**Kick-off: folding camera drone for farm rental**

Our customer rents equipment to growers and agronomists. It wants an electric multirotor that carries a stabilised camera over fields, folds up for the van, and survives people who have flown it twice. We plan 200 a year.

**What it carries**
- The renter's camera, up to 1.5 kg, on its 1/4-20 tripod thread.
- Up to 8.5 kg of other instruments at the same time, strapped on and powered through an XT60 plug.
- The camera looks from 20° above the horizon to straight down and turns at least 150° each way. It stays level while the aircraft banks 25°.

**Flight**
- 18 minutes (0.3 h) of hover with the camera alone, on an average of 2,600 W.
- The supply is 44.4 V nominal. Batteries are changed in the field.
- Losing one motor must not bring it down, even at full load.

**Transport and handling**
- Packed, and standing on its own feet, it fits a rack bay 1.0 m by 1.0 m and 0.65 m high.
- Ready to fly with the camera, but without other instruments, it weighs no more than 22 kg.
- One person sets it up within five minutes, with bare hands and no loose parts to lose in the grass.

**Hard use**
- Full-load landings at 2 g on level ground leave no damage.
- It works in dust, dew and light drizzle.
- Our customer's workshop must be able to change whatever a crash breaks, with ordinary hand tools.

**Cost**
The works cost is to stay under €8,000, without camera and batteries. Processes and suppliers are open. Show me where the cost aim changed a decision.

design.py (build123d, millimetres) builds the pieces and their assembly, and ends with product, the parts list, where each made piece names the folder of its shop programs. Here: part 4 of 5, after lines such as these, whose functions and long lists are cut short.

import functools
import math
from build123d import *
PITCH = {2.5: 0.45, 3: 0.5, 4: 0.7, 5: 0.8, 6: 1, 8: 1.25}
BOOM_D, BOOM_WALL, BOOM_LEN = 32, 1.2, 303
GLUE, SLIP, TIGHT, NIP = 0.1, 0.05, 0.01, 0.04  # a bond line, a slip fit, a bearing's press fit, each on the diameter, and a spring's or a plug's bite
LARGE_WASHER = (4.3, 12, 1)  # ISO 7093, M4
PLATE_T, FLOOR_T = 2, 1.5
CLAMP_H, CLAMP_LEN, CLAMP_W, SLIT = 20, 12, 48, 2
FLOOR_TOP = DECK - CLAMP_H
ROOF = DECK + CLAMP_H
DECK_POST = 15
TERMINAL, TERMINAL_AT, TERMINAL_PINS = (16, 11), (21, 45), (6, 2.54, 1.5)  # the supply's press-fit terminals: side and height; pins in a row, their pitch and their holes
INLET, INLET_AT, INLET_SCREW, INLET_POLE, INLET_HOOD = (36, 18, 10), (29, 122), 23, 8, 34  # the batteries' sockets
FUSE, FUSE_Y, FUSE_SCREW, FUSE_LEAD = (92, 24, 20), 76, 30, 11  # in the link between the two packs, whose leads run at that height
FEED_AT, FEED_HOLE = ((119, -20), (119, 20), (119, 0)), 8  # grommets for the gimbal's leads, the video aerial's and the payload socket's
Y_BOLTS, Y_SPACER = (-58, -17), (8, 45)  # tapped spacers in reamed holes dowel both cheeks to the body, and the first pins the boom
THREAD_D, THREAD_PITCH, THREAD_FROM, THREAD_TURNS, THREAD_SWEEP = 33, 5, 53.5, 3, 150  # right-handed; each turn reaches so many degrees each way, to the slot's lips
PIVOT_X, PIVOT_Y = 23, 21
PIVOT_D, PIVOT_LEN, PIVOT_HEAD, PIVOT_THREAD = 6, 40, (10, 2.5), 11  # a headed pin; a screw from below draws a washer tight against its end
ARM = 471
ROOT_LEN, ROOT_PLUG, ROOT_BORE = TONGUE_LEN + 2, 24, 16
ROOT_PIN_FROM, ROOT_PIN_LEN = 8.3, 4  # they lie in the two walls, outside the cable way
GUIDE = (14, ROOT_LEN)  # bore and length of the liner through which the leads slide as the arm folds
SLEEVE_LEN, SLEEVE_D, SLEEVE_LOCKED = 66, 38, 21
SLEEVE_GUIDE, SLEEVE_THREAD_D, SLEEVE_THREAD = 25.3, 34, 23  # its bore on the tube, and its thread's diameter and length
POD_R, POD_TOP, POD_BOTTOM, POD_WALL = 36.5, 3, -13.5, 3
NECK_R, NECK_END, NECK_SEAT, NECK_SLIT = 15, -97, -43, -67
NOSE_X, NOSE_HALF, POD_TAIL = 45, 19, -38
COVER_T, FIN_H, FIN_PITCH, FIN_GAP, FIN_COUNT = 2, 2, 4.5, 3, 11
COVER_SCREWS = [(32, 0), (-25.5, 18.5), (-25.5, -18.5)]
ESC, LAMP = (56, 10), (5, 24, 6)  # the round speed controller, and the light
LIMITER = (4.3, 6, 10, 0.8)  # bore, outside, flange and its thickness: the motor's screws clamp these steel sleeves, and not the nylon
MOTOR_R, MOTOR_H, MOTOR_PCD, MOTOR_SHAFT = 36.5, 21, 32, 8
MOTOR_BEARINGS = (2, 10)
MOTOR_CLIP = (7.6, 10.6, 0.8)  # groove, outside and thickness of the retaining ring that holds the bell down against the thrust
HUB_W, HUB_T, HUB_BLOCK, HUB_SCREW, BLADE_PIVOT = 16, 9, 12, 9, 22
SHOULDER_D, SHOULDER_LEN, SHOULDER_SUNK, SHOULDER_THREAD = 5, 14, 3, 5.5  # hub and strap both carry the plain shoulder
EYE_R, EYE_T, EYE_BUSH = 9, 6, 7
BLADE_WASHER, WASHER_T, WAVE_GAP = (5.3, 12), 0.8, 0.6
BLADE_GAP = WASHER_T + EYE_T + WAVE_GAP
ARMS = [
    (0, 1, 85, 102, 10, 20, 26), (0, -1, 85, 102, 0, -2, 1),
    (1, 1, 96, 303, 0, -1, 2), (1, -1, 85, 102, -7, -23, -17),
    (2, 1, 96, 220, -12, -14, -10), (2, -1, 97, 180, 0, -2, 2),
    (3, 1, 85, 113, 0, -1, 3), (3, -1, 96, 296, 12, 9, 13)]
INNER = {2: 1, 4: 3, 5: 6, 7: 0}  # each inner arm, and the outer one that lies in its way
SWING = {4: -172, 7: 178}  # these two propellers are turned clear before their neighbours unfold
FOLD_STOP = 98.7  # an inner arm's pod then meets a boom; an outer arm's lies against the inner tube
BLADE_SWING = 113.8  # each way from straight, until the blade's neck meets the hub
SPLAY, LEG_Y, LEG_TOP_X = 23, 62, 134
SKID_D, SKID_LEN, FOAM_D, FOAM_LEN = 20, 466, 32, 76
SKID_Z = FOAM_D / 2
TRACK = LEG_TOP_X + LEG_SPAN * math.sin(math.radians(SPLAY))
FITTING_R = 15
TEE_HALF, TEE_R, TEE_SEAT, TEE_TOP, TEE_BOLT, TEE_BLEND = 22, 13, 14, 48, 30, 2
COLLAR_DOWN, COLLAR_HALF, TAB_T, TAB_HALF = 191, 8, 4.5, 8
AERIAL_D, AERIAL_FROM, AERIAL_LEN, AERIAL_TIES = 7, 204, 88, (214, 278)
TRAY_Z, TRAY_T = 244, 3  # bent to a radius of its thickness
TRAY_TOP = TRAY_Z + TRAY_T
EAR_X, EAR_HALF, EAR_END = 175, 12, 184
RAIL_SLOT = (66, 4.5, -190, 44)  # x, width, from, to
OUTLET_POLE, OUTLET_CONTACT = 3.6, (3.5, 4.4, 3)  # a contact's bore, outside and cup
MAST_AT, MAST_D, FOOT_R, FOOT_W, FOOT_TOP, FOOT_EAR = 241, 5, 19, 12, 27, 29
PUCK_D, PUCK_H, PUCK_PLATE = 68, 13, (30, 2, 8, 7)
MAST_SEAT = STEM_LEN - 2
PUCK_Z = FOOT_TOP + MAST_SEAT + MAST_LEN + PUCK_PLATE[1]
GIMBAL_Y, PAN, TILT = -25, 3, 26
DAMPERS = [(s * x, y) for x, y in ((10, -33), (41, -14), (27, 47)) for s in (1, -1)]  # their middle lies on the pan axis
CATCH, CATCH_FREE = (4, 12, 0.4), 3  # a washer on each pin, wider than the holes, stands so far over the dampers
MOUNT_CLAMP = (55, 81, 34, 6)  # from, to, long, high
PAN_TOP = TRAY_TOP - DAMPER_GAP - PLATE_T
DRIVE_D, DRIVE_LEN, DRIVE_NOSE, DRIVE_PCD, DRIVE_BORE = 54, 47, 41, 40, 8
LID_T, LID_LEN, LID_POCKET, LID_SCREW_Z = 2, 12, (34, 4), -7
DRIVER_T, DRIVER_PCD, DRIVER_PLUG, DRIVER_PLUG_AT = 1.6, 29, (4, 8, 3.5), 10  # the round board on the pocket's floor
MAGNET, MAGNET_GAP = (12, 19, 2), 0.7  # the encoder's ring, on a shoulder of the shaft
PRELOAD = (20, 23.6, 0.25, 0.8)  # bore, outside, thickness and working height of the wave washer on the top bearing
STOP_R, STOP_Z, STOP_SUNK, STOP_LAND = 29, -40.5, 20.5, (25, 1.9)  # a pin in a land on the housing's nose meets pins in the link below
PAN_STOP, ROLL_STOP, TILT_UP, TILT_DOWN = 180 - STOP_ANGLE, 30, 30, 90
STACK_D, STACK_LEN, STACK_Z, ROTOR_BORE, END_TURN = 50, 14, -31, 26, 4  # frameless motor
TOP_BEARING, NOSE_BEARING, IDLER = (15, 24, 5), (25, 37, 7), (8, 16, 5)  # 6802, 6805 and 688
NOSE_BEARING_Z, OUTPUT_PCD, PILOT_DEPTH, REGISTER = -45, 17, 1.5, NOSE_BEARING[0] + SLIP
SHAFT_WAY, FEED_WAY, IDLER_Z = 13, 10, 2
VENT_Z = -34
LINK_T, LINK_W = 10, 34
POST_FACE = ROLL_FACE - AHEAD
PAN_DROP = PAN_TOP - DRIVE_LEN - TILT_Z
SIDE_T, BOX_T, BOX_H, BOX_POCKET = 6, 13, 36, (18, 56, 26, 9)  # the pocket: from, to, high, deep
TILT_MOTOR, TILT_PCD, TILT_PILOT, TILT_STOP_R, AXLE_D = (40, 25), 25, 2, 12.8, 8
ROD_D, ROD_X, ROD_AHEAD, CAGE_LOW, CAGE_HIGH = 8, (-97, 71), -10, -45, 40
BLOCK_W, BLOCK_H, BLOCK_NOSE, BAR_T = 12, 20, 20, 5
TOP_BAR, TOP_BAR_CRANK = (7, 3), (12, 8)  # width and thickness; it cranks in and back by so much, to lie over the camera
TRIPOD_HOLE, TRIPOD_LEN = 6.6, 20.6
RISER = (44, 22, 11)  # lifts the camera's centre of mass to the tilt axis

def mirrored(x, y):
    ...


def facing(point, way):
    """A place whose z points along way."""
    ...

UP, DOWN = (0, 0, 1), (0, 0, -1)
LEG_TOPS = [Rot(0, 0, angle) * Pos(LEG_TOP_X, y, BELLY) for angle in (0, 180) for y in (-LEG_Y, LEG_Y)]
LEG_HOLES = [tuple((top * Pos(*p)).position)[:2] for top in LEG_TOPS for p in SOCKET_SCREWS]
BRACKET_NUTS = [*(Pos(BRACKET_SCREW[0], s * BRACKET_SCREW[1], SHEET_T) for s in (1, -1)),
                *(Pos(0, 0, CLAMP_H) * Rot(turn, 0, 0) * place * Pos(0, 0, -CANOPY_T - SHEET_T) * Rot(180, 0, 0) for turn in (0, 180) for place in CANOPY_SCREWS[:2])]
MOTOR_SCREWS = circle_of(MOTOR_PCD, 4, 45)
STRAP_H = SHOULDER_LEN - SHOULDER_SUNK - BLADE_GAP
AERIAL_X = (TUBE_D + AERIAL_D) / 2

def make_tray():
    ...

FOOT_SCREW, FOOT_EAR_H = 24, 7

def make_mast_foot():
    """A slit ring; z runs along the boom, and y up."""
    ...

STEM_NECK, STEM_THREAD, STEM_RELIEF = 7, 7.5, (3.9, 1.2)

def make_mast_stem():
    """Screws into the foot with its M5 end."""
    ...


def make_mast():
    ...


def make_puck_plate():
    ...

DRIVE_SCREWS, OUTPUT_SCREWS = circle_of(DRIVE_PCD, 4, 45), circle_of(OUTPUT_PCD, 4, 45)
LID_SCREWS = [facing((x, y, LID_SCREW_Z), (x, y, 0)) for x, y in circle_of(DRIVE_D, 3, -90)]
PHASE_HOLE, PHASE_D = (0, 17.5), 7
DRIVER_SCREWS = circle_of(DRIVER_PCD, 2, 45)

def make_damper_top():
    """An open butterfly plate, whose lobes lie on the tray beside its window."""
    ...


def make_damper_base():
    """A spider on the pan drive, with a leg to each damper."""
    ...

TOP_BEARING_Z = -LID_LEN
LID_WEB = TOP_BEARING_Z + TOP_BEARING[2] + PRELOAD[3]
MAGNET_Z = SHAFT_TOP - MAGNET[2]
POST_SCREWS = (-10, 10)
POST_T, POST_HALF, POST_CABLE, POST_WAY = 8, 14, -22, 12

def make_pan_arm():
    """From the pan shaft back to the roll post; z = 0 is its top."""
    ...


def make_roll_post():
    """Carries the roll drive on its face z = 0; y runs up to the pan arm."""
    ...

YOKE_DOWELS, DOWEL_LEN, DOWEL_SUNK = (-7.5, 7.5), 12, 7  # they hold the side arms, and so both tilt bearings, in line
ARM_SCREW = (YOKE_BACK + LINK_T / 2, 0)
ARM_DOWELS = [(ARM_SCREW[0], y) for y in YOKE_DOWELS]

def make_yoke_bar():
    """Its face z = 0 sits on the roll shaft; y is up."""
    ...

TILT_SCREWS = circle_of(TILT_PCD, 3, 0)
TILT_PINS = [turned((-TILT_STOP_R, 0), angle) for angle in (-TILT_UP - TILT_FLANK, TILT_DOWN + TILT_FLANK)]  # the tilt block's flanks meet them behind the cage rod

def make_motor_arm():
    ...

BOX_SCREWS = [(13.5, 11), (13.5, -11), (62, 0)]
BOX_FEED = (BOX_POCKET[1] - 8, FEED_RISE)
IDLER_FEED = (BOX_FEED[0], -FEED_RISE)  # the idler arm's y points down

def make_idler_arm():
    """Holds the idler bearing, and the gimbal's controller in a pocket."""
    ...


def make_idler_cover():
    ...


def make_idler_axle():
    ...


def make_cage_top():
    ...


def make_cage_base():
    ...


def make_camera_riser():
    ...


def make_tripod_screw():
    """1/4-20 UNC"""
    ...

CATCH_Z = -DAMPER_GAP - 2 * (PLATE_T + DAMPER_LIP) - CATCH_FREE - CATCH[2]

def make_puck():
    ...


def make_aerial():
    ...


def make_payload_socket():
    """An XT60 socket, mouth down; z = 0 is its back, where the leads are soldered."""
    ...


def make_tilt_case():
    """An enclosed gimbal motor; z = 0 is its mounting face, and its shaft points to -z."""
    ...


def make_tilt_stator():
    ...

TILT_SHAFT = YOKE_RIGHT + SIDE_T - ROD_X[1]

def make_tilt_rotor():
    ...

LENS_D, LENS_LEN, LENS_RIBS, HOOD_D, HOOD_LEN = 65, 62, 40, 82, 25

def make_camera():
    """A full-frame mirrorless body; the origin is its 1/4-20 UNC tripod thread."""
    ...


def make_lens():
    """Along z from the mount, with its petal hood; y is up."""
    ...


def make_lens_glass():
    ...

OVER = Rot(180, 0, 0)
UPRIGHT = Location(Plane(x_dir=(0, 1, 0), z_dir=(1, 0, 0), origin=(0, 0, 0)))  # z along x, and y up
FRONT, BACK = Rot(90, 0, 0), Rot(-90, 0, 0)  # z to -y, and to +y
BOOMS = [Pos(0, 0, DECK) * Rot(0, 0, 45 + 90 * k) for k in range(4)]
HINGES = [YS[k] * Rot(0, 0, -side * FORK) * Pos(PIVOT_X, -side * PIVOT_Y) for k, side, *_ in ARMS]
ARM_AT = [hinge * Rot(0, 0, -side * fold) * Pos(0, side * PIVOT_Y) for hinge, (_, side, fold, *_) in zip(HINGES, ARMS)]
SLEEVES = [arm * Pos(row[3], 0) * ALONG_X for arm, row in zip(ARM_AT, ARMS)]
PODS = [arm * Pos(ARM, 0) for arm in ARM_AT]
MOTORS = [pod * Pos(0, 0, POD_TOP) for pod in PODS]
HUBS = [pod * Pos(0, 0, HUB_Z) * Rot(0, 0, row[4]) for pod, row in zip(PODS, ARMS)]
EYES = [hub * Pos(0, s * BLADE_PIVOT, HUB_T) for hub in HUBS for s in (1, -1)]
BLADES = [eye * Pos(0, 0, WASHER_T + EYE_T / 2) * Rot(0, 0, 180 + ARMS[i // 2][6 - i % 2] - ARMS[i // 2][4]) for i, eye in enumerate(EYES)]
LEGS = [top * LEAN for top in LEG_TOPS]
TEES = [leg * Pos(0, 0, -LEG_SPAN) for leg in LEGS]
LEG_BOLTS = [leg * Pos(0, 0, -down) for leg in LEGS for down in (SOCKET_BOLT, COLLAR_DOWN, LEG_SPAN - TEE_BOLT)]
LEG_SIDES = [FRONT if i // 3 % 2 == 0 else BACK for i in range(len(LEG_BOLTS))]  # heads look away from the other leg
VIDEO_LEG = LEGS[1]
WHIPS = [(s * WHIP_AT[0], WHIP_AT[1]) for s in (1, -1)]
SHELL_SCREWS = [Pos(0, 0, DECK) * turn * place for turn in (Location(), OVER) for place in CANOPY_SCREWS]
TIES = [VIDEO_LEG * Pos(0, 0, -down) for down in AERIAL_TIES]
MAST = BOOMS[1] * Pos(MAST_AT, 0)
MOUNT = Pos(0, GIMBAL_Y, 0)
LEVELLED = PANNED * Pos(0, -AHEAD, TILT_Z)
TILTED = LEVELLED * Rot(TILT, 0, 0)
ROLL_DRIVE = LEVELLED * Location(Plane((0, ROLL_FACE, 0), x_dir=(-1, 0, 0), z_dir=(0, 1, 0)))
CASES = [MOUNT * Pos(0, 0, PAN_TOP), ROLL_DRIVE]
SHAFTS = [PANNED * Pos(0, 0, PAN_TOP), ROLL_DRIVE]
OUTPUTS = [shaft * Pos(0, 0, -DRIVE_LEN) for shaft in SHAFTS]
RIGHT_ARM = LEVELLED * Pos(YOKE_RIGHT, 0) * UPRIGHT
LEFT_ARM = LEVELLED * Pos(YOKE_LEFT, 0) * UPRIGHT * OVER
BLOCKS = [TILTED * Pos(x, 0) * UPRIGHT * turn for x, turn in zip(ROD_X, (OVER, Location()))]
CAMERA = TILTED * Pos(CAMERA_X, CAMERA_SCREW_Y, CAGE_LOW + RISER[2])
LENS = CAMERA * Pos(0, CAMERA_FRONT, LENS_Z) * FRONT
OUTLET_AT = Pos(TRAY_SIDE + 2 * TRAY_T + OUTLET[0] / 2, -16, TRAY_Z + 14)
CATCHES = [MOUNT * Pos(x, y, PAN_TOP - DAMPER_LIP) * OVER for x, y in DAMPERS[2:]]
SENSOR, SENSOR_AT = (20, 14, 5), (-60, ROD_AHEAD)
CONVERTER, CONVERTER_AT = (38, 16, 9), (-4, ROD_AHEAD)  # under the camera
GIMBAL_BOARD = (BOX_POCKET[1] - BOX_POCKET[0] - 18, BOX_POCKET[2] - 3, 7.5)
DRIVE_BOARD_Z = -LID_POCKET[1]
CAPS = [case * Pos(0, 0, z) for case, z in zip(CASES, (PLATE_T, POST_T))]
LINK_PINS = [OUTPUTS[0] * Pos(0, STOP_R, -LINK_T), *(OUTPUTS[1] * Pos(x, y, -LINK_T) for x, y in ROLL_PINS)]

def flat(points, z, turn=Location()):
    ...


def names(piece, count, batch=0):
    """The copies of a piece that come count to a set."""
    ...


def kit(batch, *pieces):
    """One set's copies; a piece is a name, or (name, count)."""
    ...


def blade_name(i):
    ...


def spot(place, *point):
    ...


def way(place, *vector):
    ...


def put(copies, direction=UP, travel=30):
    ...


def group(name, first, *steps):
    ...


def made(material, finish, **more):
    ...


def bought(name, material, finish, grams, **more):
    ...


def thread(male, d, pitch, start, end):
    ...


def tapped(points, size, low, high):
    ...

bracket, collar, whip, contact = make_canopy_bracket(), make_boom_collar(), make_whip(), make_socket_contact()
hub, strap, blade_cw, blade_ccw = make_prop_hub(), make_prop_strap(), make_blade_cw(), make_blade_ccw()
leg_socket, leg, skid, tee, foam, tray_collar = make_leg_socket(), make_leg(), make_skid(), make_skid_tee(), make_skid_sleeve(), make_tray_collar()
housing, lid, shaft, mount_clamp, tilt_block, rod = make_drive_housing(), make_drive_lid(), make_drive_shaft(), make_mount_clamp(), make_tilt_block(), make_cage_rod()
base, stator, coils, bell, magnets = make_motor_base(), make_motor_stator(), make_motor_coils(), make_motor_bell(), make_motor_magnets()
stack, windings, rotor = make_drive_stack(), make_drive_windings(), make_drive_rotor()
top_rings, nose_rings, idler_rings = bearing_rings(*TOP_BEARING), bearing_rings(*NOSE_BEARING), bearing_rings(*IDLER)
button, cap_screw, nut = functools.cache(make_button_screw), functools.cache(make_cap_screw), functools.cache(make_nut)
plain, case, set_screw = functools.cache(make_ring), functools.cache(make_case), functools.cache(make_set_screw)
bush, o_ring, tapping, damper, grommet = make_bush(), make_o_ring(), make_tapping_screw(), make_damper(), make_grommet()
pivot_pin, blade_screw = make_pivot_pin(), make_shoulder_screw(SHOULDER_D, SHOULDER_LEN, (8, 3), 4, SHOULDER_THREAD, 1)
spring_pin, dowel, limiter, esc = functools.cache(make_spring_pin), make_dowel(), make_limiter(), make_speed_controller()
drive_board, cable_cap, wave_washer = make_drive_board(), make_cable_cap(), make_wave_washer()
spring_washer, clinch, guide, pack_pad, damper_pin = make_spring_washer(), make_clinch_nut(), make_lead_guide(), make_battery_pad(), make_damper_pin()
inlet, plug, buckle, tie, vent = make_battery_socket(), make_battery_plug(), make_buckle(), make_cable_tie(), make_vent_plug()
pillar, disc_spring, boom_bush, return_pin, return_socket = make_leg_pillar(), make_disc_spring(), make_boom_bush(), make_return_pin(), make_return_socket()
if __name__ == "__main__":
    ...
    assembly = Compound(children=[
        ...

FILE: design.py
        *[place * screw * tapping for place in PODS for screw in flat(COVER_SCREWS, POD_BOTTOM - COVER_T, OVER)],  # Cover screw
        *[place * Pos(0, 0, POD_BOTTOM) * esc for place in PODS],  # Speed controller
        *[place * Pos(NOSE_X - LAMP[0] / 2 + 0.5, 0, POD_BOTTOM) * case(LAMP, 1.5) for place in PODS],  # Navigation light
        *[place * base for place in MOTORS],  # Motor base
        *[place * stator for place in MOTORS],  # Motor stator
        *[place * coils for place in MOTORS],  # Motor coils
        *[place * Pos(0, 0, z) * plain(IDLER[0] + 0.02, *IDLER[1:]) for place in MOTORS for z in MOTOR_BEARINGS],  # Motor bearing
        *[place * Pos(0, 0, -MOTOR_H) * bell for place in HUBS],  # Motor bell
        *[place * Pos(0, 0, -MOTOR_H) * magnets for place in HUBS],  # Motor magnets
        *[place * Pos(0, 0, MOTOR_BEARINGS[0] - MOTOR_CLIP[2] - MOTOR_H) * plain(*MOTOR_CLIP) for place in HUBS],  # Motor retaining ring
        *[place * screw * limiter for place in PODS for screw in flat(MOTOR_SCREWS, 0)],  # Compression limiter
        *[place * screw * button(4, 10) for place in PODS for screw in flat(MOTOR_SCREWS, -LIMITER[3], OVER)],  # Motor screw
        *[place * hub for place in HUBS],  # Propeller hub
        *[place * Pos(0, 0, HUB_T + BLADE_GAP) * strap for place in HUBS],  # Hub strap
        *[place * Pos(0, s * HUB_SCREW, HUB_T + BLADE_GAP + STRAP_H) * button(3, 25) for place in HUBS for s in (1, -1)],  # Hub screw
        *[place * plain(*BLADE_WASHER, WASHER_T) for place in EYES],  # Blade washer
        *[place * blade_cw for i, place in enumerate(BLADES) if ARMS[i // 2][1] > 0],  # Clockwise blade
        *[place * blade_ccw for i, place in enumerate(BLADES) if ARMS[i // 2][1] < 0],  # Anticlockwise blade
        *[place * Pos(0, 0, -EYE_T / 2) * plain(SHOULDER_D + 2 * TIGHT, EYE_BUSH + NIP, EYE_T) for place in BLADES],  # Blade bush
        *[place * Pos(0, 0, WASHER_T + EYE_T) * spring_washer for place in EYES],  # Blade spring washer
        *[place * Pos(0, 0, -SHOULDER_SUNK) * blade_screw for place in EYES],  # Blade screw

        *[place * leg_socket for place in LEGS],  # Leg socket
        *[place * Pos(0, 0, FLOOR_T) * pillar for place in LEG_TOPS],  # Leg pillar
        *[place * cap_screw(4, 55) for place in flat(LEG_HOLES, ROOF + PLATE_T)],  # Leg socket screw
        *[place * Pos(0, 0, TEE_SEAT) * leg for place in TEES],  # Leg
        *[place * Pos(0, 0, -COLLAR_DOWN) * tray_collar for place in LEGS],  # Tray collar
        *[place * tee for place in TEES],  # Skid tee
        *[place * turn * Pos(0, 0, FITTING_R) * button(3, 35) for place, turn in zip(LEG_BOLTS, LEG_SIDES)],  # Leg bolt
        *[place * turn * OVER * Pos(0, 0, FITTING_R) * nut(3) for place, turn in zip(LEG_BOLTS, LEG_SIDES)],  # Leg nut
        *[Pos(s * TRACK, SKID_LEN / 2, SKID_Z) * FRONT * skid for s in (1, -1)],  # Skid
        *[Pos(x, y, SKID_Z) * (FRONT if y > 0 else BACK) * foam for x, y in mirrored(TRACK, SKID_LEN / 2 + 1)],  # Skid sleeve
        Pos(0, 0, TRAY_Z) * make_tray(),  # Tray-1
        *[place * plain(*LARGE_WASHER) for place in flat(mirrored(EAR_X, LEG_Y), TRAY_TOP)],  # Tray washer
        *[place * button(4, 16) for place in flat(mirrored(EAR_X, LEG_Y), TRAY_TOP + LARGE_WASHER[2])],  # Tray screw
        *[place * nut(4) for place in flat(mirrored(EAR_X, LEG_Y), TRAY_Z - TAB_T, OVER)],  # Tray nut
        OUTLET_AT * make_payload_socket(),  # Payload socket-1
        *[OUTLET_AT * Pos(s * OUTLET_POLE, 0) * contact for s in (1, -1)],  # Socket contact
        VIDEO_LEG * Pos(AERIAL_X, 0, -AERIAL_FROM) * make_aerial(),  # Aerial-1
        *[place * whip for place in flat(WHIPS, FLOOR_TOP)],  # Control aerial
        *[place * tie for place in TIES],  # Aerial tie

        MAST * UPRIGHT * make_mast_foot(),  # Mast foot-1
        MAST * Pos(0, FOOT_SCREW, FOOT_EAR_H) * button(3, 14),  # Mast foot screw-1
        MAST * Pos(0, 0, FOOT_TOP) * make_mast_stem(),  # Mast stem-1
        MAST * Pos(0, 0, FOOT_TOP + MAST_SEAT) * make_mast(),  # Mast-1
        MAST * Pos(0, 0, PUCK_Z - PUCK_PLATE[1]) * make_puck_plate(),  # Puck plate-1
        MAST * Pos(0, 0, PUCK_Z) * make_puck(),  # Satellite puck-1

        MOUNT * Pos(0, 0, TRAY_TOP) * make_damper_top(),  # Damper top plate-1
        *[MOUNT * Pos(0, 0, TRAY_TOP) * Rot(0, 0, angle) * mount_clamp for angle in (0, 180)],  # Mount clamp
        *[MOUNT * Pos(s * RAIL_SLOT[0], 0, TRAY_TOP + MOUNT_CLAMP[3]) * button(4, 16) for s in (1, -1)],  # Mount screw
        *[MOUNT * Pos(s * RAIL_SLOT[0], 0, TRAY_Z) * OVER * nut(4) for s in (1, -1)],  # Mount nut
        *[MOUNT * place * damper for place in flat(DAMPERS, PAN_TOP + PLATE_T)],  # Damper
        *[place * damper_pin for place in CATCHES],  # Damper pin
        *[place * Pos(0, 0, CATCH_Z) * plain(*CATCH) for place in CATCHES],  # Catch washer
        CASES[0] * make_damper_base(),  # Damper base plate-1
        *[CASES[0] * place * button(3, 8) for place in flat(DRIVE_SCREWS, PLATE_T)],  # Pan drive screw
        *[place * housing for place in CASES],  # Drive housing
        *[place * lid for place in CASES],  # Drive lid
        *[place * screw * button(2.5, 6) for place in CASES for screw in LID_SCREWS],  # Lid screw
        *[place * facing((-DRIVE_D / 2, 0, VENT_Z), (-1, 0, 0)) * vent for place in CASES],  # Vent plug
        *[place * Pos(0, 0, STACK_Z) * stack for place in CASES],  # Drive stator
        *[place * Pos(0, 0, STACK_Z) * windings for place in CASES],  # Drive windings
        *[place * facing((0, -STOP_SUNK, STOP_Z), (0, -1, 0)) * spring_pin(10) for place in CASES],  # Housing stop pin
        *[place * Pos(0, 0, DRIVE_BOARD_Z) * drive_board for place in CASES],  # Drive board
        *[place * screw * button(2.5, 5) for place in CASES for screw in flat(DRIVER_SCREWS, DRIVE_BOARD_Z + DRIVER_T)],  # Drive board screw
        *[place * Pos(*PHASE_HOLE, -LID_LEN) * plain(6.2, PHASE_D - SLIP, LID_LEN - LID_POCKET[1]) for place in CASES],  # Phase bush
        *[place * cable_cap for place in CAPS],  # Cable cap
        *[place * Pos(0, 0, LID_WEB - PRELOAD[3]) * wave_washer for place in CASES],  # Bearing wave washer
        *[place * Pos(0, 0, TOP_BEARING_Z) * top_rings[1] for place in CASES],  # Top bearing outer
        *[place * Pos(0, 0, NOSE_BEARING_Z) * nose_rings[1] for place in CASES],  # Nose bearing outer
        *[place * shaft for place in SHAFTS],  # Drive shaft
        *[place * Pos(0, 0, STACK_Z) * rotor for place in SHAFTS],  # Drive rotor
        *[place * Pos(0, 0, TOP_BEARING_Z) * top_rings[0] for place in SHAFTS],  # Top bearing inner
        *[place * Pos(0, 0, NOSE_BEARING_Z) * nose_rings[0] for place in SHAFTS],  # Nose bearing inner
        *[place * Pos(0, 0, MAGNET_Z) * plain(*MAGNET) for place in SHAFTS],  # Encoder magnet
        *[place * screw * button(3, 14) for place in OUTPUTS for screw in flat(OUTPUT_SCREWS, -LINK_T, OVER)],  # Output screw
        *[place * Pos(0, 0, -LINK_T) * plain(6.6, DRIVE_BORE - SLIP, LINK_T - PILOT_DEPTH) for place in OUTPUTS],  # Shaft way bush
        *[place * spring_pin(20) for place in LINK_PINS],  # Link stop pin
        OUTPUTS[0] * make_pan_arm(),  # Pan arm-1
        *[OUTPUTS[0] * Pos(x, POST_FACE + POST_T / 2) * cap_screw(4, 18) for x in POST_SCREWS],  # Post screw
        ROLL_DRIVE * make_roll_post(),  # Roll post-1
        *[ROLL_DRIVE * place * button(3, 14) for place in flat(DRIVE_SCREWS, POST_T)],  # Roll drive screw
        ROLL_DRIVE * Pos(0, PAN_DROP - LINK_T + POST_CABLE) * plain(10.4, POST_WAY - SLIP, POST_T),  # Post way bush-1
        OUTPUTS[1] * make_yoke_bar(),  # Yoke bar-1
        *[arm * place * dowel for arm in (RIGHT_ARM, LEFT_ARM) for place in flat(ARM_DOWELS, -DOWEL_SUNK)],  # Yoke dowel
        RIGHT_ARM * make_motor_arm(),  # Motor arm-1
        RIGHT_ARM * Pos(*ARM_SCREW, SIDE_T) * button(4, 14),  # Motor arm screw-1
        *[RIGHT_ARM * place * spring_pin(12) for place in flat(TILT_PINS, SIDE_T, OVER)],  # Tilt stop pin
        *[place * plain(8.4, FEED_WAY - SLIP, SIDE_T) for place in (RIGHT_ARM * Pos(*BOX_FEED), LEFT_ARM * Pos(*IDLER_FEED, BOX_T - BOX_POCKET[3] - SIDE_T))],  # Arm way bush
        LEFT_ARM * make_idler_arm(),  # Idler arm-1
        LEFT_ARM * Pos(*ARM_SCREW, BOX_T) * button(4, 20),  # Idler arm screw-1
        LEFT_ARM * Pos(BOX_POCKET[0] + 2 + GIMBAL_BOARD[0] / 2, 0, BOX_T - BOX_POCKET[3]) * case(GIMBAL_BOARD, 3),  # Gimbal controller-1
        LEFT_ARM * Pos(0, 0, BOX_T) * make_idler_cover(),  # Idler cover-1
        *[LEFT_ARM * place * button(2.5, 6) for place in flat(BOX_SCREWS, BOX_T + PLATE_T)],  # Idler cover screw
        LEFT_ARM * Pos(0, 0, IDLER_Z) * idler_rings[1],  # Idler bearing outer-1
        LEFT_ARM * Pos(0, 0, IDLER_Z) * idler_rings[0],  # Idler bearing inner-1
        LEFT_ARM * Pos(0, 0, IDLER_Z + IDLER[2]) * make_idler_axle(),  # Idler axle-1
        RIGHT_ARM * Pos(0, 0, SIDE_T) * make_tilt_case(),  # Tilt motor case-1
        RIGHT_ARM * Pos(0, 0, SIDE_T) * make_tilt_stator(),  # Tilt motor stator-1
        BLOCKS[1] * Pos(0, 0, TILT_SHAFT) * make_tilt_rotor(),  # Tilt motor rotor-1
        *[RIGHT_ARM * place * button(3, 10) for place in flat(TILT_SCREWS, 0, OVER)],  # Tilt motor screw
        *[place * tilt_block for place in BLOCKS],  # Tilt block
        *[place * facing((AXLE_D / 2 - sunk + 6, 0, 0), (1, 0, 0)) * set_screw(6) for place, sunk in zip(BLOCKS, (0, 0.5))],  # Axle set screw
        *[place * facing((ROD_AHEAD - ROD_D / 2 - 6, 0, 0), (-1, 0, 0)) * set_screw(6) for place in BLOCKS],  # Rod set screw
        *[TILTED * Pos(x, ROD_AHEAD, CAGE_LOW) * rod for x in ROD_X],  # Cage rod
        TILTED * Pos(0, 0, CAGE_LOW) * make_cage_base(),  # Cage base-1
        TILTED * Pos(0, 0, CAGE_HIGH) * make_cage_top(),  # Cage top-1
        *[TILTED * Pos(x, ROD_AHEAD, CAGE_LOW - BAR_T) * OVER * button(4, 12) for x in ROD_X],  # Cage base screw
        *[TILTED * Pos(x, ROD_AHEAD, CAGE_HIGH + TOP_BAR[1]) * button(4, 10) for x in ROD_X],  # Cage top screw
        TILTED * Pos(*SENSOR_AT, CAGE_LOW) * case(SENSOR),  # Motion sensor-1
        TILTED * Pos(*CONVERTER_AT, CAGE_LOW) * case(CONVERTER),  # Video converter-1
        CAMERA * Pos(0, 0, -RISER[2]) * make_camera_riser(),  # Camera riser-1
        CAMERA * make_camera(),  # Camera-1
        LENS * make_lens(),  # Lens-1
        LENS * Pos(0, 0, LENS_LEN - 2) * make_lens_glass(),  # Lens glass-1
        CAMERA * Pos(0, 0, -RISER[2] - BAR_T) * OVER * make_tripod_screw(),  # Tripod screw-1
    ])

    AL, SHEET, NYLON, BLACK = "aluminium 6061-T6", "aluminium 5052-H32", "PA6-GF30", "black anodised"
    MATT, RED, STEEL = "#1c1c1e plastic", "#c0141e plastic", "stainless steel"
    MOTOR = "brushless outrunner motor 6212, 150 KV, 44.4 V, 23 A, 36 A peak, shaft 8"
    FRAMELESS = "frameless torque motor 50 x 14, bore 26, 0.42 N m"
    TILT_UNIT = "brushless gimbal motor 40 x 25 with encoder, 48 V, 0.25 N m, shaft 8"
    OUTLET_UNIT = "XT60 socket, 60 V 30 A, with adhesive base"
    CAMERA_UNIT = "mirrorless camera with wide-angle lens and hood"
    MADE = {
        **{n: made(AL, BLACK) for n in ("Lower plate", "Upper plate", "Controller deck", "Boom clamp", "Root fitting", "Pod cover", "Propeller hub", "Hub strap", "Leg socket",
                                        "Leg pillar", "Camera riser", "Puck plate", "Damper top plate", "Damper base plate", "Mount clamp", "Drive housing", "Drive lid", "Drive shaft", "Pan arm", "Roll post", "Yoke bar", "Motor arm",
                                        "Idler arm", "Idler cover", "Tilt block", "Cage rod", "Cage base", "Cage top")},
        **{n: made(NYLON, MATT) for n in ("Y body", "Cheek", "Motor pod", "Clockwise blade", "Anticlockwise blade", "Tray collar", "Skid tee")},
        **{n: made("ABS", RED) for n in ("Canopy", "Canopy skirt")},
        **{n: made(SHEET, BLACK) for n in ("Canopy bracket", "Battery cradle")},
        **{n: made("foam", "black foam") for n in ("Controller pad", "Battery pad", "Skid sleeve")},
        "Idler axle": made("stainless steel 303", STEEL),
        **{n: made("aluminium 7075-T6", BLACK) for n in ("Boom", "Arm tube", "Leg", "Skid", "Mast")},
        "Lock sleeve": made("acetal (POM)", MATT, threads=[thread(False, SLEEVE_THREAD_D, THREAD_PITCH, (0, 0, 0), (0, 0, SLEEVE_THREAD))]),
        "Mast foot": made(AL, BLACK, threads=[thread(False, 5, PITCH[5], (0, FOOT_TOP, 0), (0, BOOM_D / 2, 0))]),
        "Mast stem": made("brass C360", "brass", threads=[thread(True, 5, PITCH[5], (0, 0, -STEM_RELIEF[1]), (0, 0, -STEM_THREAD))]),
        "Boom collar": made("rubber EPDM", "black rubber"),
        "Power board": made("FR4", "green"),
        "Tray": made(SHEET, "aluminium")}
    STANDARD = {  # every screw in metal that has no lock nut goes in with medium thread locker
        "ISO7380 M2.5x5": ["Drive board screw"], "ISO7380 M2.5x6": ["Lid screw", "Idler cover screw"], "ISO7380 M3x6": ["Bracket screw", "Socket screw", "Fuse screw"],
        "ISO7380 M3x8": ["Canopy screw", "Standoff screw", "Deck screw", "Pan drive screw"], "ISO7380 M3x10": ["Tilt motor screw"],
        "ISO7380 M3x14": ["Cradle screw", "Mast foot screw", "Output screw", "Roll drive screw"], "ISO7380 M3x18": ["Board screw"], "ISO7380 M3x25": ["Hub screw"], "ISO7380 M3x35": ["Leg bolt", "Pod bolt"],
        "ISO7380 M4x10": ["Motor screw", "Pivot screw", "Cage top screw"], "ISO7380 M4x12": ["Cage base screw", "Cheek screw"], "ISO7380 M4x14": ["Motor arm screw"],
        "ISO7380 M4x16": ["Tray screw", "Mount screw"], "ISO7380 M4x20": ["Idler arm screw"], "ISO7380 M8x10": ["Terminal screw"],
        "ISO4762 M3x50": ["Clamp bolt"], "ISO4762 M4x18": ["Post screw"], "ISO4762 M4x55": ["Leg socket screw"], "ISO4026 M4x6": ["Axle set screw", "Rod set screw"], "TAPPING 2.9x9.5": ["Cover screw"],
        "CLINCH M3": ["Bracket nut"], "ISO10511 M3": ["Clamp nut", "Pod nut", "Leg nut"], "ISO10511 M4": ["Tray nut", "Mount nut"],
        "ISO2338 3x12": ["Yoke dowel"], "ORING 24x2": ["Sleeve ring"], "SWITCH push": ["Arming button"],
        "BEARING 6802": ["Top bearing outer", "Top bearing inner"], "BEARING 6805": ["Nose bearing outer", "Nose bearing inner"], "BEARING 688": ["Idler bearing outer", "Idler bearing inner"]}
    BRIGHT = ("Cheek screw", "Pod bolt", "Leg bolt", "Tray screw", "Mast foot screw", "Hub screw", "Mount screw")
    UNITS = {
        "Standoff": bought("aluminium round spacer M3 x 40, threaded, outside 6", "aluminium", "aluminium", 2.3, threads=tapped([(0, 0)], 3, 0, 2 * CLAMP_H)),
        "Cheek spacer": bought("ground aluminium round spacer M4 x 45, threaded, outside 8 h8", "aluminium", "aluminium", 4.6, threads=tapped([(0, 0)], 4, 0, Y_SPACER[1])),
        "Deck post": bought("aluminium round spacer M3 x 15, threaded, outside 6", "aluminium", "aluminium", 0.85, threads=tapped([(0, 0)], 3, 0, DECK_POST)),
        "Board spacer": bought("aluminium round spacer M3 x 8, plain, outside 6", "aluminium", "aluminium", 0.43),
        "Flight controller": bought("flight controller with gyroscope, accelerometer, barometer, failsafe output processor and two diode-joined supply inputs, 5 V 2.5 W", "plastic", "dark grey plastic", 45),
        "Receiver": bought("2.4 GHz radio receiver with two aerial sockets, 5 V 0.5 W", "plastic", MATT, 14),
        "Video link": bought("5.8 GHz video and telemetry transmitter with SDI input, 12 V 6 W", "aluminium", BLACK, 48),
        "Canopy washer": bought("rubber sealing washer M3, 3.2 x 7 x 1", "rubber EPDM", "black rubber", 0.04),
        "Grommet": bought("rubber grommet for an 8 mm hole, 8 x 5, flange 11, 1.5 mm panel", "rubber", "black rubber", 0.4),
        "Battery socket": bought("two-pole anti-spark panel socket for 35 mm2, 300 A, 500 A peak", "nylon", MATT, 60, threads=tapped([(INLET_SCREW, 0), (-INLET_SCREW, 0)], 3, 0, 5)),
        "Battery plug": bought("two-pole anti-spark plug for 35 mm2, 300 A, 500 A peak", "nylon", MATT, 40),
        "Main fuse": bought("bolt-down fuse 300 A 70 V in a covered holder with M8 studs", "nylon", MATT, 90, threads=tapped([(FUSE_SCREW, 0), (-FUSE_SCREW, 0)], 3, 0, 6)),
        "Current sensor": bought("Hall current sensor with a 13 mm window, 400 A, 5 V 0.03 W", "plastic", MATT, 14),
        "Power terminal": bought("press-fit power terminal M8, 36 pins, 350 A", "brass, tinned", "tin", 21, threads=tapped([(0, 0)], 8, 1, TERMINAL[1])),
        "Cable lug": bought("bare ring terminal 35 mm2, M8", "copper, tinned", "tin", 11.1),
        "Arm socket": bought("sleeved 4 mm bullet socket for boards, 60 A", "brass, gilded", "red plastic", 1.5),
        "Arm plug": bought("sleeved 4 mm bullet plug with solder cup, 60 A", "brass, gilded", "red plastic", 1.5),
        "Return pin": bought("4 mm bullet plug for boards, 60 A", "brass, gilded", "brass", 1.4),
        "Return socket": bought("sleeved 4 mm bullet socket with solder cup, 60 A", "brass, gilded", MATT, 1.6),
        "Arm fuse": bought("fuse for soldering on boards, 40 A, 75 V DC, breaks 2 kA", "ceramic with tinned copper ends", "white plastic", 1.2),
        "Battery": bought("lithium polymer battery pack 6S 22.2 V 22 Ah, 15 C, with protection and thermistor", "plastic", MATT, 2600),
        **{n: bought(f"polyester webbing 20 x {length}", "fabric", "black fabric", 0.02 * length, flexible=True) for n, length in (("Battery strap", 300), ("Buckle strap", 100))},
        "Strap buckle": bought("side-release buckle 20 mm, acetal, 150 N steady", "pom", MATT, 4),
        "Stop pad": bought("self-adhesive foam tape 30 x 3, 170 long", "foam", "black foam", 2),
        "Hold-down pad": bought("self-adhesive foam tape 15 x 12, 120 long", "foam", "black foam", 3),
        "Pivot bush": bought("plain bush 6 x 8 x 6, plastic", "plastic", "dark grey plastic", 0.19),
        "Friction washer": bought("friction lining washer 6.2 x 17 x 1, dry, friction 0.3 to 0.4", "moulded friction lining", MATT, 0.37),
        "Pivot disc spring": bought("disc spring DIN 2093 A, 12.5 x 6.2 x 0.7, free height 1, stainless, 610 N", "stainless spring steel 301", STEEL, 0.51, flexible=True),
        "Pivot pin": bought("headed hinge pin 6 g6 x 40, tapped M4, stainless", "stainless steel", STEEL, 9.1, threads=tapped([(0, 0)], 4, -PIVOT_LEN, PIVOT_THREAD - PIVOT_LEN)),
        "Pivot shim": bought("shim ring 7 x 13 x 1, stainless, DIN 988", "stainless steel", STEEL, 0.74),
        **{n: bought(f"slotted spring pin ISO 8752 3 x {length}, heavy duty, 6.32 kN", "spring steel", "blackened steel", round(0.033 * length, 2), flexible=True)
           for n, length in (("Root pin", ROOT_PIN_LEN), ("Link stop pin", 20), ("Tilt stop pin", 12), ("Housing stop pin", 10))},
        "Compression limiter": bought("knurled, flanged compression limiter M4, 4.3 x 6 x 3, flange 10", "stainless steel", STEEL, 0.7),
        "Speed controller": bought("round potted brushless speed controller, 60 V 40 A, 60 A peak", "plastic", MATT, 46),
        "Navigation light": bought("potted LED navigation light, 5 V 1 W", "plastic", "light grey plastic", 2),
        "Motor base": bought(MOTOR, "aluminium", BLACK, 46, threads=tapped(MOTOR_SCREWS, 4, 0, 7)),
        "Motor stator": bought(MOTOR, "laminated silicon steel", "steel", 96),
        "Motor coils": bought(MOTOR, "copper", "copper", 78),
        "Motor bearing": bought(MOTOR, "steel", "steel", 4),
        "Motor bell": bought(MOTOR, "steel flux ring under an aluminium cap", BLACK, 88, threads=tapped([(0, HUB_SCREW), (0, -HUB_SCREW)], 3, MOTOR_H - 5.5, MOTOR_H)),
        "Motor magnets": bought(MOTOR, "neodymium", "nickel", 50),
        "Motor retaining ring": bought(MOTOR, "stainless steel", STEEL, 0.27),
        "Blade washer": bought("ptfe washer M5, 5.3 x 12 x 0.8", "PTFE", "white plastic", 0.16),
        "Blade bush": bought("plain bush 5 x 7 x 6, bronze", "bronze", "bronze", 0.95),
        "Blade spring washer": bought("curved spring washer 5.3 x 12 x 0.2, free height 1.1, 20 N", "stainless spring steel 301", STEEL, 0.14, flexible=True),
        "Lead guide": bought("nylon cable liner 14 x 16 x 74, rounded mouths", "nylon", MATT, 3.9),
        "Boom bush": bought("flanged nylon cable bush 27 x 29.5 x 8, rounded mouth", "nylon", MATT, 1.6),
        "Shaft way bush": bought("nylon cable bush 6.6 x 8 x 8.5", "nylon", MATT, 0.15),
        "Arm way bush": bought("nylon cable bush 8.4 x 10 x 6", "nylon", MATT, 0.16),
        "Post way bush": bought("nylon cable bush 10.4 x 12 x 8", "nylon", MATT, 0.25),
        "Phase bush": bought("nylon cable bush 6.2 x 7 x 8", "nylon", MATT, 0.07),
        "Blade screw": bought("short-thread shoulder screw 5 x 14, M4, 12.9, zinc flake", "steel", "zinc steel", 3.7, threads=[thread(True, 4, PITCH[4], (0, 0, -1), (0, 0, -SHOULDER_THREAD))]),
        **{n: bought("large washer M4, 4.3 x 12 x 1, ISO 7093", "stainless steel", STEEL, 0.77) for n in ("Tray washer", "Cheek washer", "Pivot washer")},
        "Payload socket": bought(OUTLET_UNIT, "nylon", "orange plastic", 1.4),
        "Socket contact": bought(OUTLET_UNIT, "brass, gilded", "brass", 1.4),
        "Aerial": bought("5.8 GHz sleeve dipole aerial", "plastic", MATT, 9),
        "Control aerial": bought("2.4 GHz quarter-wave aerial with adhesive foot", "plastic", MATT, 4),
        "Aerial tie": bought("cable tie 3.6 x 140, nylon, 180 N", "nylon", MATT, 0.7, flexible=True),
        "Satellite puck": bought("satellite receiver and compass, 5 V 0.5 W", "plastic", "white plastic", 45),
        "Damper": bought("silicone damper ball 15 x 13, for 8 mm holes in 2 mm plates", "silicone", "black rubber", 1.8),
        "Damper pin": bought("anti-drop pin for damper balls, 4 x 26, head 11", "aluminium", BLACK, 1.4),
        "Catch washer": bought("toothed push-on lock washer 4 x 12, holds 250 N", "spring steel", "blackened steel", 0.3, flexible=True),
        "Vent plug": bought("breather plug M3", "aluminium", BLACK, 0.8, threads=[thread(True, 3, PITCH[3], (0, 0, 0), (0, 0, -3))]),
        "Drive stator": bought(FRAMELESS, "laminated silicon steel", "steel", 69.3),
        "Drive windings": bought(FRAMELESS, "copper, potted", "copper", 43),
        "Drive rotor": bought(FRAMELESS, "steel ring with neodymium magnets", "nickel", 48.8),
        "Drive board": bought("round servo driver module with magnetic encoder, 60 V 5 A, 14 A peak", "FR4", "green", 5),
        "Encoder magnet": bought("encoder ring magnet 19 x 12 x 2", "neodymium", "nickel", 2.5),
        "Bearing wave washer": bought("wave spring washer for bearing 6802, 23.6 x 20 x 0.25, 25 N", "spring steel", "steel", 0.24, flexible=True),
        "Cable cap": bought("rubber cable cap for a 29 mm hole, pierced", "rubber EPDM", "black rubber", 3.4),
        "Gimbal controller": bought("three-axis gimbal controller module with one motor driver, 60 V 3 A", "plastic", "dark grey plastic", 9),
        "Tilt motor case": bought(TILT_UNIT, "aluminium", BLACK, 32, threads=tapped(TILT_SCREWS, 3, 0, 5)),
        "Tilt motor stator": bought(TILT_UNIT, "laminated silicon steel", "copper", 60),
        "Tilt motor rotor": bought(TILT_UNIT, "steel", "steel", 46),
        "Motion sensor": bought("inertial sensor module, 5 V 0.1 W", "plastic", MATT, 3),
        "Video converter": bought("HDMI to SDI converter module, 5 V 1.5 W", "plastic", MATT, 10),
        "Camera": bought(CAMERA_UNIT, "magnesium", MATT, 620, threads=[thread(False, 6.35, 1.27, (0, 0, 0), (0, 0, 6))]),
        "Lens": bought(CAMERA_UNIT, "plastic", MATT, 260),
        "Lens glass": bought(CAMERA_UNIT, "glass", "#20242e glass", 20),
        "Tripod screw": bought("tripod screw 1/4-20 UNC x 20.6", "stainless steel", STEEL, 7.1, threads=[thread(True, 6.35, 1.27, (0, 0, 0), (0, 0, -TRIPOD_LEN))])}

    EIGHT, FOUR = range(len(ARMS)), range(len(BOOMS))
    RING_PARTS = ("Drive housing", "Drive lid", ("Lid screw", 3), "Vent plug", "Drive stator", "Drive windings", "Housing stop pin", "Phase bush", "Drive board", ("Drive board screw", 2), "Cable cap",
                  "Bearing wave washer", "Top bearing outer", "Nose bearing outer")
    SHAFT_PARTS = ("Drive shaft", "Drive rotor", "Top bearing inner", "Nose bearing inner", "Encoder magnet", ("Output screw", 4), "Shaft way bush")
    OPEN = [{f"fold {INNER[i] + 1}": ARMS[INNER[i]][2]} if i in INNER else {f"rotor {k + 1}": angle for k, angle in SWING.items() if INNER[k] == i} for i in EIGHT]

    STRAIGHT = [{**OPEN[i], f"fold {i + 1}": ARMS[i][2]} for i in EIGHT]
    SPREAD = [(-90 if i % 2 == 0 else 90) - ARMS[i // 2][6 - i % 2] + ARMS[i // 2][4] for i in range(len(BLADES))]
    LOCKED, FAR = ([x - row[3] for row in ARMS] for x in (SLEEVE_LOCKED, ARM + NECK_END - SLEEVE_LEN))
    LOCK_TURN = 360 * (SLEEVE_LOCKED + PIVOT_X - THREAD_FROM - (THREAD_TURNS - 1) * THREAD_PITCH) / THREAD_PITCH

    def arm_steps(i):
        n, along, nuts = i + 1, way(ARM_AT[i], 1, 0, 0), way(ARM_AT[i], 0, -ARMS[i][1], 0)
        return [
            group(f"root {n}", f"Root fitting-{n}", put(f"Pivot bush-{2 * n - 1}", UP, 8), put(f"Pivot bush-{2 * n}", DOWN, 8), put(f"Lead guide-{n}", along, GUIDE[1] + 3)),
            group(f"sleeve {n}", f"Lock sleeve-{n}", put(f"Sleeve ring-{n}", along, 8)),
            group(f"cover {n}", f"Pod cover-{n}", put(kit(i, "Speed controller", "Navigation light"), UP, 10)),
            group(f"arm {n}", f"Arm tube-{n}", put(f"@root {n}", way(ARM_AT[i], -1, 0, 0), ROOT_PLUG + 5), *(put(c, way(ARM_AT[i], 0, s, 0), 8) for c, s in zip(names("Root pin", 2, i), (-1, 1))),
                  put(f"@sleeve {n}", along, ARM - ARMS[i][3]), put(f"Motor pod-{n}", along, 60), put(names("Compression limiter", 4, i), DOWN, 20),
                  put(names("Pod bolt", 2, i), [-v for v in nuts], 45), put(names("Pod nut", 2, i), nuts, 10),
                  put(kit(i, "Motor base", "Motor stator", "Motor coils", ("Motor bearing", 2), "Motor bell", "Motor magnets", "Motor retaining ring"), UP, 10), put(names("Motor screw", 4, i), DOWN, 25),
                  put(f"@cover {n}", DOWN, 15), put(names("Cover screw", 3, i), DOWN, 15))]

    def propeller_steps(i):
        n, blades = i + 1, [2 * i, 2 * i + 1][::ARMS[i][1]]
        return [*(group(f"blade {b + 1}", blade_name(b), put(f"Blade bush-{b + 1}", UP, 10)) for b in blades),
                group(f"propeller {n}", f"Propeller hub-{n}", put(names("Blade washer", 2, i), UP, 10), *(put(f"@blade {b + 1}", UP, 20) for b in blades), put(names("Blade spring washer", 2, i), UP, 10),
                      put(f"Hub strap-{n}", UP, 10), put(names("Blade screw", 2, i), UP, 20)),
                put(f"@propeller {n}", UP, 30), put(names("Hub screw", 2, i), UP, 25)]

    def boom_steps(k):
        n, out, back = k + 1, way(BOOMS[k], 1, 0, 0), way(BOOMS[k], -1, 0, 0)
        foot = [put("Mast foot-1", back, MAST_AT), put("Mast foot screw-1", UP, 16)] if k == 1 else []
        sides = [(k, UP, DOWN), (k + 4, DOWN, UP)]
        cheeks = [s for j, side, _ in sides for s in (put(f"@cheek {j + 1}", side, 10), put(names("Cheek washer", 2, j), side, 5), put(names("Cheek screw", 2, j), side, 15))]
        return [*(group(f"cheek {j + 1}", f"Cheek-{j + 1}", put(names("Friction washer", 2, j), inside, 5)) for j, _, inside in sides),
                group(f"boom {n}", f"Boom-{n}", put(f"Y body-{n}", out, 50), put(names("Cheek spacer", 2, k), UP, 50), *cheeks, *foot,
                      put(f"Boom collar-{n}", back, 110), put(f"Boom clamp-{2 * n}", back, 75), put(f"Boom clamp-{2 * n - 1}", back, 30), put(f"Boom bush-{n}", back, 12))]

    def shell_steps(shell, side, screws):
        return [put(shell, side, 60), *(put(c, way(SHELL_SCREWS[k], 0, 0, 1), 12) for k in screws for c in kit(k, "Canopy washer", "Canopy screw"))]

    def bolt_steps(k):
        head = way(LEG_BOLTS[k] * LEG_SIDES[k], 0, 0, 1)
        return [put(f"Leg bolt-{k + 1}", head, 40), put(f"Leg nut-{k + 1}", [-v for v in head], 8)]

    def skid_steps(k):
        pair, up = (2 * k, 2 * k + 1), way(LEGS[2 * k], 0, 0, 1)
        steps = [put(f"Skid tee-{j + 1}", (0, math.copysign(1, TEES[j].position.Y), 0), SKID_LEN / 2) for j in pair]
        steps += [put([f"Leg-{j + 1}" for j in pair], up, 40), put([f"Tray collar-{j + 1}" for j in pair], up, COLLAR_DOWN)]
        steps += [s for j in pair for b in (3 * j + 1, 3 * j + 2) for s in bolt_steps(b)]
        steps += [put(f"Skid sleeve-{j}", (0, s, 0), FOAM_LEN + 5) for j, s in ((k + 1, 1), (4 - k, -1))]
        return [group(f"skid {k + 1}", f"Skid-{k + 1}", *steps), put(f"@skid {k + 1}", [-v for v in up], 40), *(s for j in pair for s in bolt_steps(3 * j))]

    def drive_steps(k):
        n, up = k + 1, way(CASES[k], 0, 0, 1)
        return [
            group(f"shaft {n}", f"Drive shaft-{n}", put(f"Drive rotor-{n}", up, 35), put(kit(k, "Nose bearing outer", "Nose bearing inner"), [-v for v in up], 15),
                  put(kit(k, "Top bearing outer", "Top bearing inner"), up, 15), put(f"Encoder magnet-{n}", up, 10)),
            group(f"drive {n}", f"Drive housing-{n}", put(f"Housing stop pin-{n}", way(CASES[k], 0, -1, 0), 10), put(f"@shaft {n}", up, 55), put(kit(k, "Drive stator", "Drive windings"), up, 40),
                  put(f"Bearing wave washer-{n}", up, 6), put(f"Drive lid-{n}", up, 15), put(f"Phase bush-{n}", up, 14), put(f"Drive board-{n}", up, 6), put(names("Drive board screw", 2, k), up, 10),
                  *(put(c, way(CASES[k] * screw, 0, 0, 1), 10) for c, screw in zip(names("Lid screw", 3, k), LID_SCREWS)), put(f"Vent plug-{n}", way(CASES[k], -1, 0, 0), 6))]

    right, left, ahead, behind = (way(LEVELLED, *v) for v in ((1, 0, 0), (-1, 0, 0), (0, -1, 0), (0, 1, 0)))
    cage_up, cage_down, cage_front, cage_back = (way(TILTED, *v) for v in (UP, DOWN, (0, -1, 0), (0, 1, 0)))
    GIMBAL_STEPS = [
        *drive_steps(0), *drive_steps(1),
        group("roll drive", "@drive 2", put("Roll post-1", behind, 10), put(names("Roll drive screw", 4), behind, 20), put("Yoke bar-1", ahead, 10), put(names("Output screw", 4, 1), ahead, 20), put("Shaft way bush-2", ahead, 10),
              put(names("Link stop pin", 3)[1:], ahead, 22), put(["Cable cap-2", "Post way bush-1"], behind, 10), put(names("Yoke dowel", 2), right, 10), put(names("Yoke dowel", 2, 1), left, 10)),
        group("motor arm", "Motor arm-1", put("Arm way bush-1", right, 8), put(names("Tilt stop pin", 2), left, 8), put(["Tilt motor case-1", "Tilt motor stator-1", "Tilt motor rotor-1"], right, 35), put(names("Tilt motor screw", 3), left, 15)),
        group("idler arm", "Idler arm-1", put("Arm way bush-2", right, 8), put(["Idler bearing outer-1", "Idler bearing inner-1"], left, 15), put("Gimbal controller-1", left, 12)),
        group("cage", "Cage base-1", put(names("Cage rod", 2), cage_up, 10), put(names("Cage base screw", 2), cage_down, 20), put(["Motion sensor-1", "Video converter-1"], cage_up, 10), put(names("Tilt block", 2), cage_up, 70),
              put(names("Rod set screw", 2), cage_front, 10), put("Camera riser-1", cage_up, 10), put(["Camera-1", "Lens-1", "Lens glass-1"], cage_up, 110), put("Tripod screw-1", cage_down, 30), put("Cage top-1", cage_up, 10), put(names("Cage top screw", 2), cage_up, 15)),
        group("gimbal", "@drive 1", put("Damper base plate-1", UP, 10), put(names("Pan drive screw", 4), UP, 12), put("Pan arm-1", DOWN, 10), put(names("Output screw", 4), DOWN, 20), put("Shaft way bush-1", DOWN, 10),
              put("Link stop pin-1", DOWN, 22), put("Cable cap-1", UP, 10),
              put("@roll drive", DOWN, 10), put(names("Post screw", 2), UP, 22), put("@motor arm", right, 10), put("Motor arm screw-1", right, 15), put("@cage", left, 20),
              put("@idler arm", left, 10), put("Idler arm screw-1", left, 25), put("Idler axle-1", left, 35), put(names("Axle set screw", 2), cage_back, 10), put("Idler cover-1", left, 10), put(names("Idler cover screw", 3), left, 10),
              put(names("Damper", len(DAMPERS)), UP, 10)),
        group("tray", "Tray-1", put(["Payload socket-1", *names("Socket contact", 2)], (1, 0, 0), 10), put("Damper top plate-1", UP, 20), put(names("Mount clamp", 2), UP, 20), put(names("Mount screw", 2), UP, 20), put(names("Mount nut", 2), DOWN, 10), put("@gimbal", DOWN, 25),
              put(names("Damper pin", 4), DOWN, 28), put(names("Catch washer", 4), UP, 8), put(names("Tray washer", 4), UP, 10), put(names("Tray screw", 4), UP, 18))]

    product = {
        "name": "Folding Y-arm octocopter with camera gimbal",
        "yearly": 200,
        "balances": True,
        "pieces": {
            **{n: {"folder": n.lower().replace(" ", "_"), **entry} for n, entry in MADE.items()},
            **{n: {"bought": size, **({"finish": STEEL} if n in BRIGHT else {})} for size, pieces in STANDARD.items() for n in pieces},
            **UNITS},
        "bodies": {
            "frame": ["Lower plate-1"],
            **{f"arm {i + 1}": kit(i, "Arm tube", "Root fitting", ("Pivot bush", 2), "Lead guide", ("Root pin", 2), "Motor pod", ("Pod bolt", 2), ("Pod nut", 2), "Pod cover", ("Cover screw", 3), "Speed controller", "Navigation light",
                                   "Motor base", "Motor stator", "Motor coils", ("Motor bearing", 2), ("Compression limiter", 4), ("Motor screw", 4)) for i in EIGHT},
            **{f"sleeve {i + 1}": kit(i, "Lock sleeve", "Sleeve ring") for i in EIGHT},
            **{f"rotor {i + 1}": kit(i, "Motor bell", "Motor magnets", "Motor retaining ring", "Propeller hub", "Hub strap", ("Hub screw", 2), ("Blade washer", 2), ("Blade spring washer", 2), ("Blade screw", 2)) for i in EIGHT},
            **{f"blade {i + 1}": [blade_name(i), f"Blade bush-{i + 1}"] for i in range(len(BLADES))},
            "pan": [*kit(0, *SHAFT_PARTS, "Pan arm", "Link stop pin", ("Post screw", 2), "Roll post", "Post way bush", ("Roll drive screw", 4)), *kit(1, *RING_PARTS)],
            "roll": [*kit(1, *SHAFT_PARTS), *names("Link stop pin", 3)[1:],
                     *kit(0, "Yoke bar", ("Yoke dowel", 4), "Motor arm", ("Tilt stop pin", 2), ("Arm way bush", 2), "Motor arm screw", "Idler arm", "Idler arm screw", "Gimbal controller", "Idler cover", ("Idler cover screw", 3),
                          "Idler bearing outer", "Tilt motor case", "Tilt motor stator", ("Tilt motor screw", 3))],
            "tilt": kit(0, "Cage base", "Idler bearing inner", "Idler axle", "Tilt motor rotor", ("Tilt block", 2), ("Axle set screw", 2), ("Rod set screw", 2), ("Cage rod", 2), "Cage top", ("Cage base screw", 2),
                        ("Cage top screw", 2), "Motion sensor", "Video converter", "Camera riser", "Camera", "Lens", "Lens glass", "Tripod screw")},
        "joins": [
            *([*kit(k, "Boom", piece), how] for k in FOUR for piece, how in (("Y body", "glue"), ("Boom bush", "glue"), ("Boom collar", "press"))),
            *([f"Boom-{k + 1}", c, "clamp"] for k in FOUR for c in names("Boom clamp", 2, k)),
            *([f"Canopy bracket-{k // len(BRACKET_NUTS) + 1}", f"Bracket nut-{k + 1}", "press"] for k in range(2 * len(BRACKET_NUTS))),
            *([*kit(i, a, b), "glue"] for i in EIGHT for a, b in (("Arm tube", "Root fitting"), ("Root fitting", "Lead guide"), ("Pod cover", "Speed controller"), ("Pod cover", "Navigation light"))),
            *([f"Root fitting-{k // 2 + 1}", f"Pivot bush-{k + 1}", "press"] for k in range(2 * len(ARMS))),
            *([f"Root fitting-{i + 1}", c, "press"] for i in EIGHT for c in names("Root pin", 2, i)),
            *([f"Cheek-{k // 2 + 1}", f"Friction washer-{k + 1}", "glue"] for k in range(2 * len(ARMS))),
            *([f"Motor pod-{k // 4 + 1}", f"Compression limiter-{k + 1}", "press"] for k in range(4 * len(ARMS))),
            *([blade_name(i), f"Blade bush-{i + 1}", "press"] for i in range(len(BLADES))),
            *(["Power board-1", c, "press"] for c in names("Power terminal", 2)),
            *(["Power board-1", c, "solder"] for c in kit(0, ("Arm socket", 8), ("Return pin", 8), ("Arm fuse", 8))),
            *([*kit(i, *pair), "press"] for i in EIGHT for pair in (("Arm socket", "Arm plug"), ("Return pin", "Return socket"))),
            *([f"Skid-{k // 2 + 1}", f"Skid tee-{k + 1}", "glue"] for k in FOUR),
            *([f"Skid-{skid_number}", f"Skid sleeve-{k + 1}", "press"] for k, skid_number in enumerate((1, 2, 2, 1))),
            *([*kit(0, a, b), "glue"] for a, b in (("Controller deck", "Controller pad"), ("Controller pad", "Flight controller"), ("Lower plate", "Receiver"), ("Lower plate", "Video link"), ("Lower plate", "Current sensor"), ("Tray", "Payload socket"),
                                                   ("Mast stem", "Mast"), ("Mast", "Puck plate"), ("Puck plate", "Satellite puck"), ("Idler arm", "Gimbal controller"), ("Cage base", "Motion sensor"), ("Cage base", "Video converter"),
                                                   ("Idler axle", "Idler bearing inner"), ("Lens", "Lens glass"))),
            *(["Lower plate-1", c, "snap"] for c in [*names("Grommet", len(FEED_AT) + 1), "Arming button-1"]),  # the button is held by its own panel nut
            *([*kit(k, "Battery socket", "Battery plug"), "press"] for k in (0, 1)),  # held by its sprung contacts, and pulled by hand
            *(["Battery cradle-1", c, "glue"] for c in kit(0, ("Battery pad", 2), "Stop pad")),
            *(["Lower plate-1", c, "glue"] for c in names("Hold-down pad", 2)),
            *([c, held, how] for k in (0, 1) for c in kit(k, "Battery strap", "Buckle strap") for held, how in (("Battery cradle-1", "tie"), (f"Strap buckle-{k + 1}", "sew"))),
            ["Battery strap-1", "Battery-2", "tie"], ["Battery strap-2", "Battery-1", "tie"],
            *([c, held, "tie"] for c in names("Aerial tie", 2) for held in ("Aerial-1", "Leg-2")),
            *(["Lower plate-1", c, "glue"] for c in names("Control aerial", 2)),
            ["Boom-2", "Mast foot-1", "clamp"],
            *([c, plate, "snap"] for c in names("Damper", len(DAMPERS)) for plate in ("Damper top plate-1", "Damper base plate-1")),
            *([f"Damper-{k + 3}", f"Damper pin-{k + 1}", "snap"] for k in range(4)),
            *([*kit(k, "Damper pin", "Catch washer"), "press"] for k in range(4)),
            *([*kit(k, a, b), "glue"] for k in (0, 1) for a, b in (("Drive housing", "Drive stator"), ("Drive shaft", "Drive rotor"), ("Drive shaft", "Encoder magnet"), ("Drive housing", "Nose bearing outer"), ("Drive lid", "Phase bush"))),
            *([*kit(k, a, b), "press"] for k in (0, 1) for a, b in (("Drive shaft", "Top bearing inner"), ("Drive shaft", "Nose bearing inner"), ("Drive housing", "Housing stop pin"))),
            ["Pan arm-1", "Shaft way bush-1", "glue"], ["Yoke bar-1", "Shaft way bush-2", "glue"], ["Motor arm-1", "Arm way bush-1", "glue"], ["Idler arm-1", "Arm way bush-2", "glue"], ["Roll post-1", "Post way bush-1", "glue"],
            *([holder, f"Link stop pin-{k + 1}", "press"] for k, holder in enumerate(("Pan arm-1", "Yoke bar-1", "Yoke bar-1"))),
            *(["Motor arm-1", c, "press"] for c in names("Tilt stop pin", 2)), *(["Yoke bar-1", c, "press"] for c in names("Yoke dowel", 4)),
            ["Damper base plate-1", "Cable cap-1", "press"], ["Roll post-1", "Cable cap-2", "press"], ["Idler arm-1", "Idler bearing outer-1", "press"]],
        "joints": [
            *({"name": f"fold {i + 1}", "type": "hinge", "on": "frame", "moves": f"arm {i + 1}", "at": spot(HINGES[i], 0, 0, 0), "axis": [0, 0, ARMS[i][1]], "range": [ARMS[i][2] - FOLD_STOP if i in INNER else 0, ARMS[i][2]], "after": OPEN[i],
               "holds_by": kit(i, "Friction washer", "Root fitting")} for i in EIGHT),
            # A sleeve slides along the bare tube on its O-ring, and is screwed on the stub's ridges over its last four turns.
            *({"name": f"sleeve {i + 1}", "type": "turn-slide", "on": f"arm {i + 1}", "moves": f"sleeve {i + 1}", "at": spot(SLEEVES[i], 0, 0, 0), "axis": way(SLEEVES[i], 0, 0, 1),
               "range": [LOCKED[i], FAR[i]], "after": STRAIGHT[i], "holds_by": kit(i, "Sleeve ring", "Arm tube")} for i in EIGHT),
            *({"name": f"rotor {i + 1}", "type": "hinge", "on": f"arm {i + 1}", "moves": f"rotor {i + 1}", "at": spot(HUBS[i], 0, 0, 0), "axis": list(UP), "after": {k: v for k, v in STRAIGHT[i].items() if k != f"rotor {i + 1}"}} for i in EIGHT),
            *({"name": f"blade {i + 1}", "type": "hinge", "on": f"rotor {i // 2 + 1}", "moves": f"blade {i + 1}", "at": spot(BLADES[i], 0, 0, 0), "axis": list(UP), "range": [SPREAD[i] - BLADE_SWING, SPREAD[i] + BLADE_SWING],
               "after": {**STRAIGHT[i // 2], f"blade {(i ^ 1) + 1}": SPREAD[i ^ 1]}, "holds_by": [f"Blade spring washer-{i + 1}", blade_name(i)]} for i in range(len(BLADES))),
            {"name": "pan", "type": "hinge", "on": "frame", "moves": "pan", "at": spot(OUTPUTS[0], 0, 0, 0), "axis": list(UP), "range": [-PAN_STOP - PAN, PAN_STOP - PAN]},
            {"name": "roll", "type": "hinge", "on": "pan", "moves": "roll", "at": spot(OUTPUTS[1], 0, 0, 0), "axis": behind, "range": [-ROLL_STOP, ROLL_STOP]},
            {"name": "tilt", "type": "hinge", "on": "roll", "moves": "tilt", "at": spot(LEVELLED, 0, 0, 0), "axis": left, "range": [TILT - TILT_DOWN, TILT + TILT_UP]}],
        "stops": [
            *({"joint": f"fold {i + 1}", "at": ARMS[i][2], "between": [f"Root fitting-{i + 1}", f"Y body-{ARMS[i][0] + 1}"]} for i in EIGHT),
            *({"joint": f"sleeve {i + 1}.slide", "at": LOCKED[i], "between": [f"Lock sleeve-{i + 1}", f"Y body-{ARMS[i][0] + 1}"]} for i in EIGHT),
            *({"joint": f"sleeve {i + 1}.slide", "at": FAR[i], "between": kit(i, "Lock sleeve", "Motor pod")} for i in EIGHT),
            *({"joint": "pan", "at": s * PAN_STOP - PAN, "between": kit(0, "Link stop pin", "Housing stop pin")} for s in (1, -1)),
            *({"joint": "roll", "at": s * ROLL_STOP, "between": [f"Link stop pin-{k}", "Housing stop pin-2"]} for k, s in ((2, -1), (3, 1))),
            *({"joint": "tilt", "at": TILT + angle, "between": ["Tilt block-2", f"Tilt stop pin-{k}"]} for k, angle in ((1, TILT_UP), (2, -TILT_DOWN))),
            *({"joint": f"blade {i + 1}", "at": SPREAD[i] + s * BLADE_SWING, "between": [blade_name(i), f"Propeller hub-{i // 2 + 1}"]} for i in range(len(BLADES)) for s in (1, -1))],
        "drives": [
            *({"joint": f"rotor {i + 1}", "by": kit(i, "Motor stator", "Motor bell"), "rated": 1.45, "peak": 2.3, "speed": 30000} for i in EIGHT),
            {"joint": "pan", "by": kit(0, "Drive stator", "Drive rotor"), "rated": 0.42, "peak": 1.2, "speed": 90},
            {"joint": "roll", "by": kit(1, "Drive stator", "Drive rotor"), "rated": 0.42, "peak": 1.2, "speed": 60},
            {"joint": "tilt", "by": ["Tilt motor case-1", "Tilt motor rotor-1"], "rated": 0.25, "peak": 0.6, "speed": 90}],
        "tools": [{"on": "Cage base-1", "at": spot(LEVELLED, 0, 0, 0), "payload_kg": 1.5}, {"on": "Tray-1", "at": [0, 0, TRAY_TOP], "payload_kg": 8.5}],
        "carries": [{"on": ["Tray-1"], "newtons": 85}],
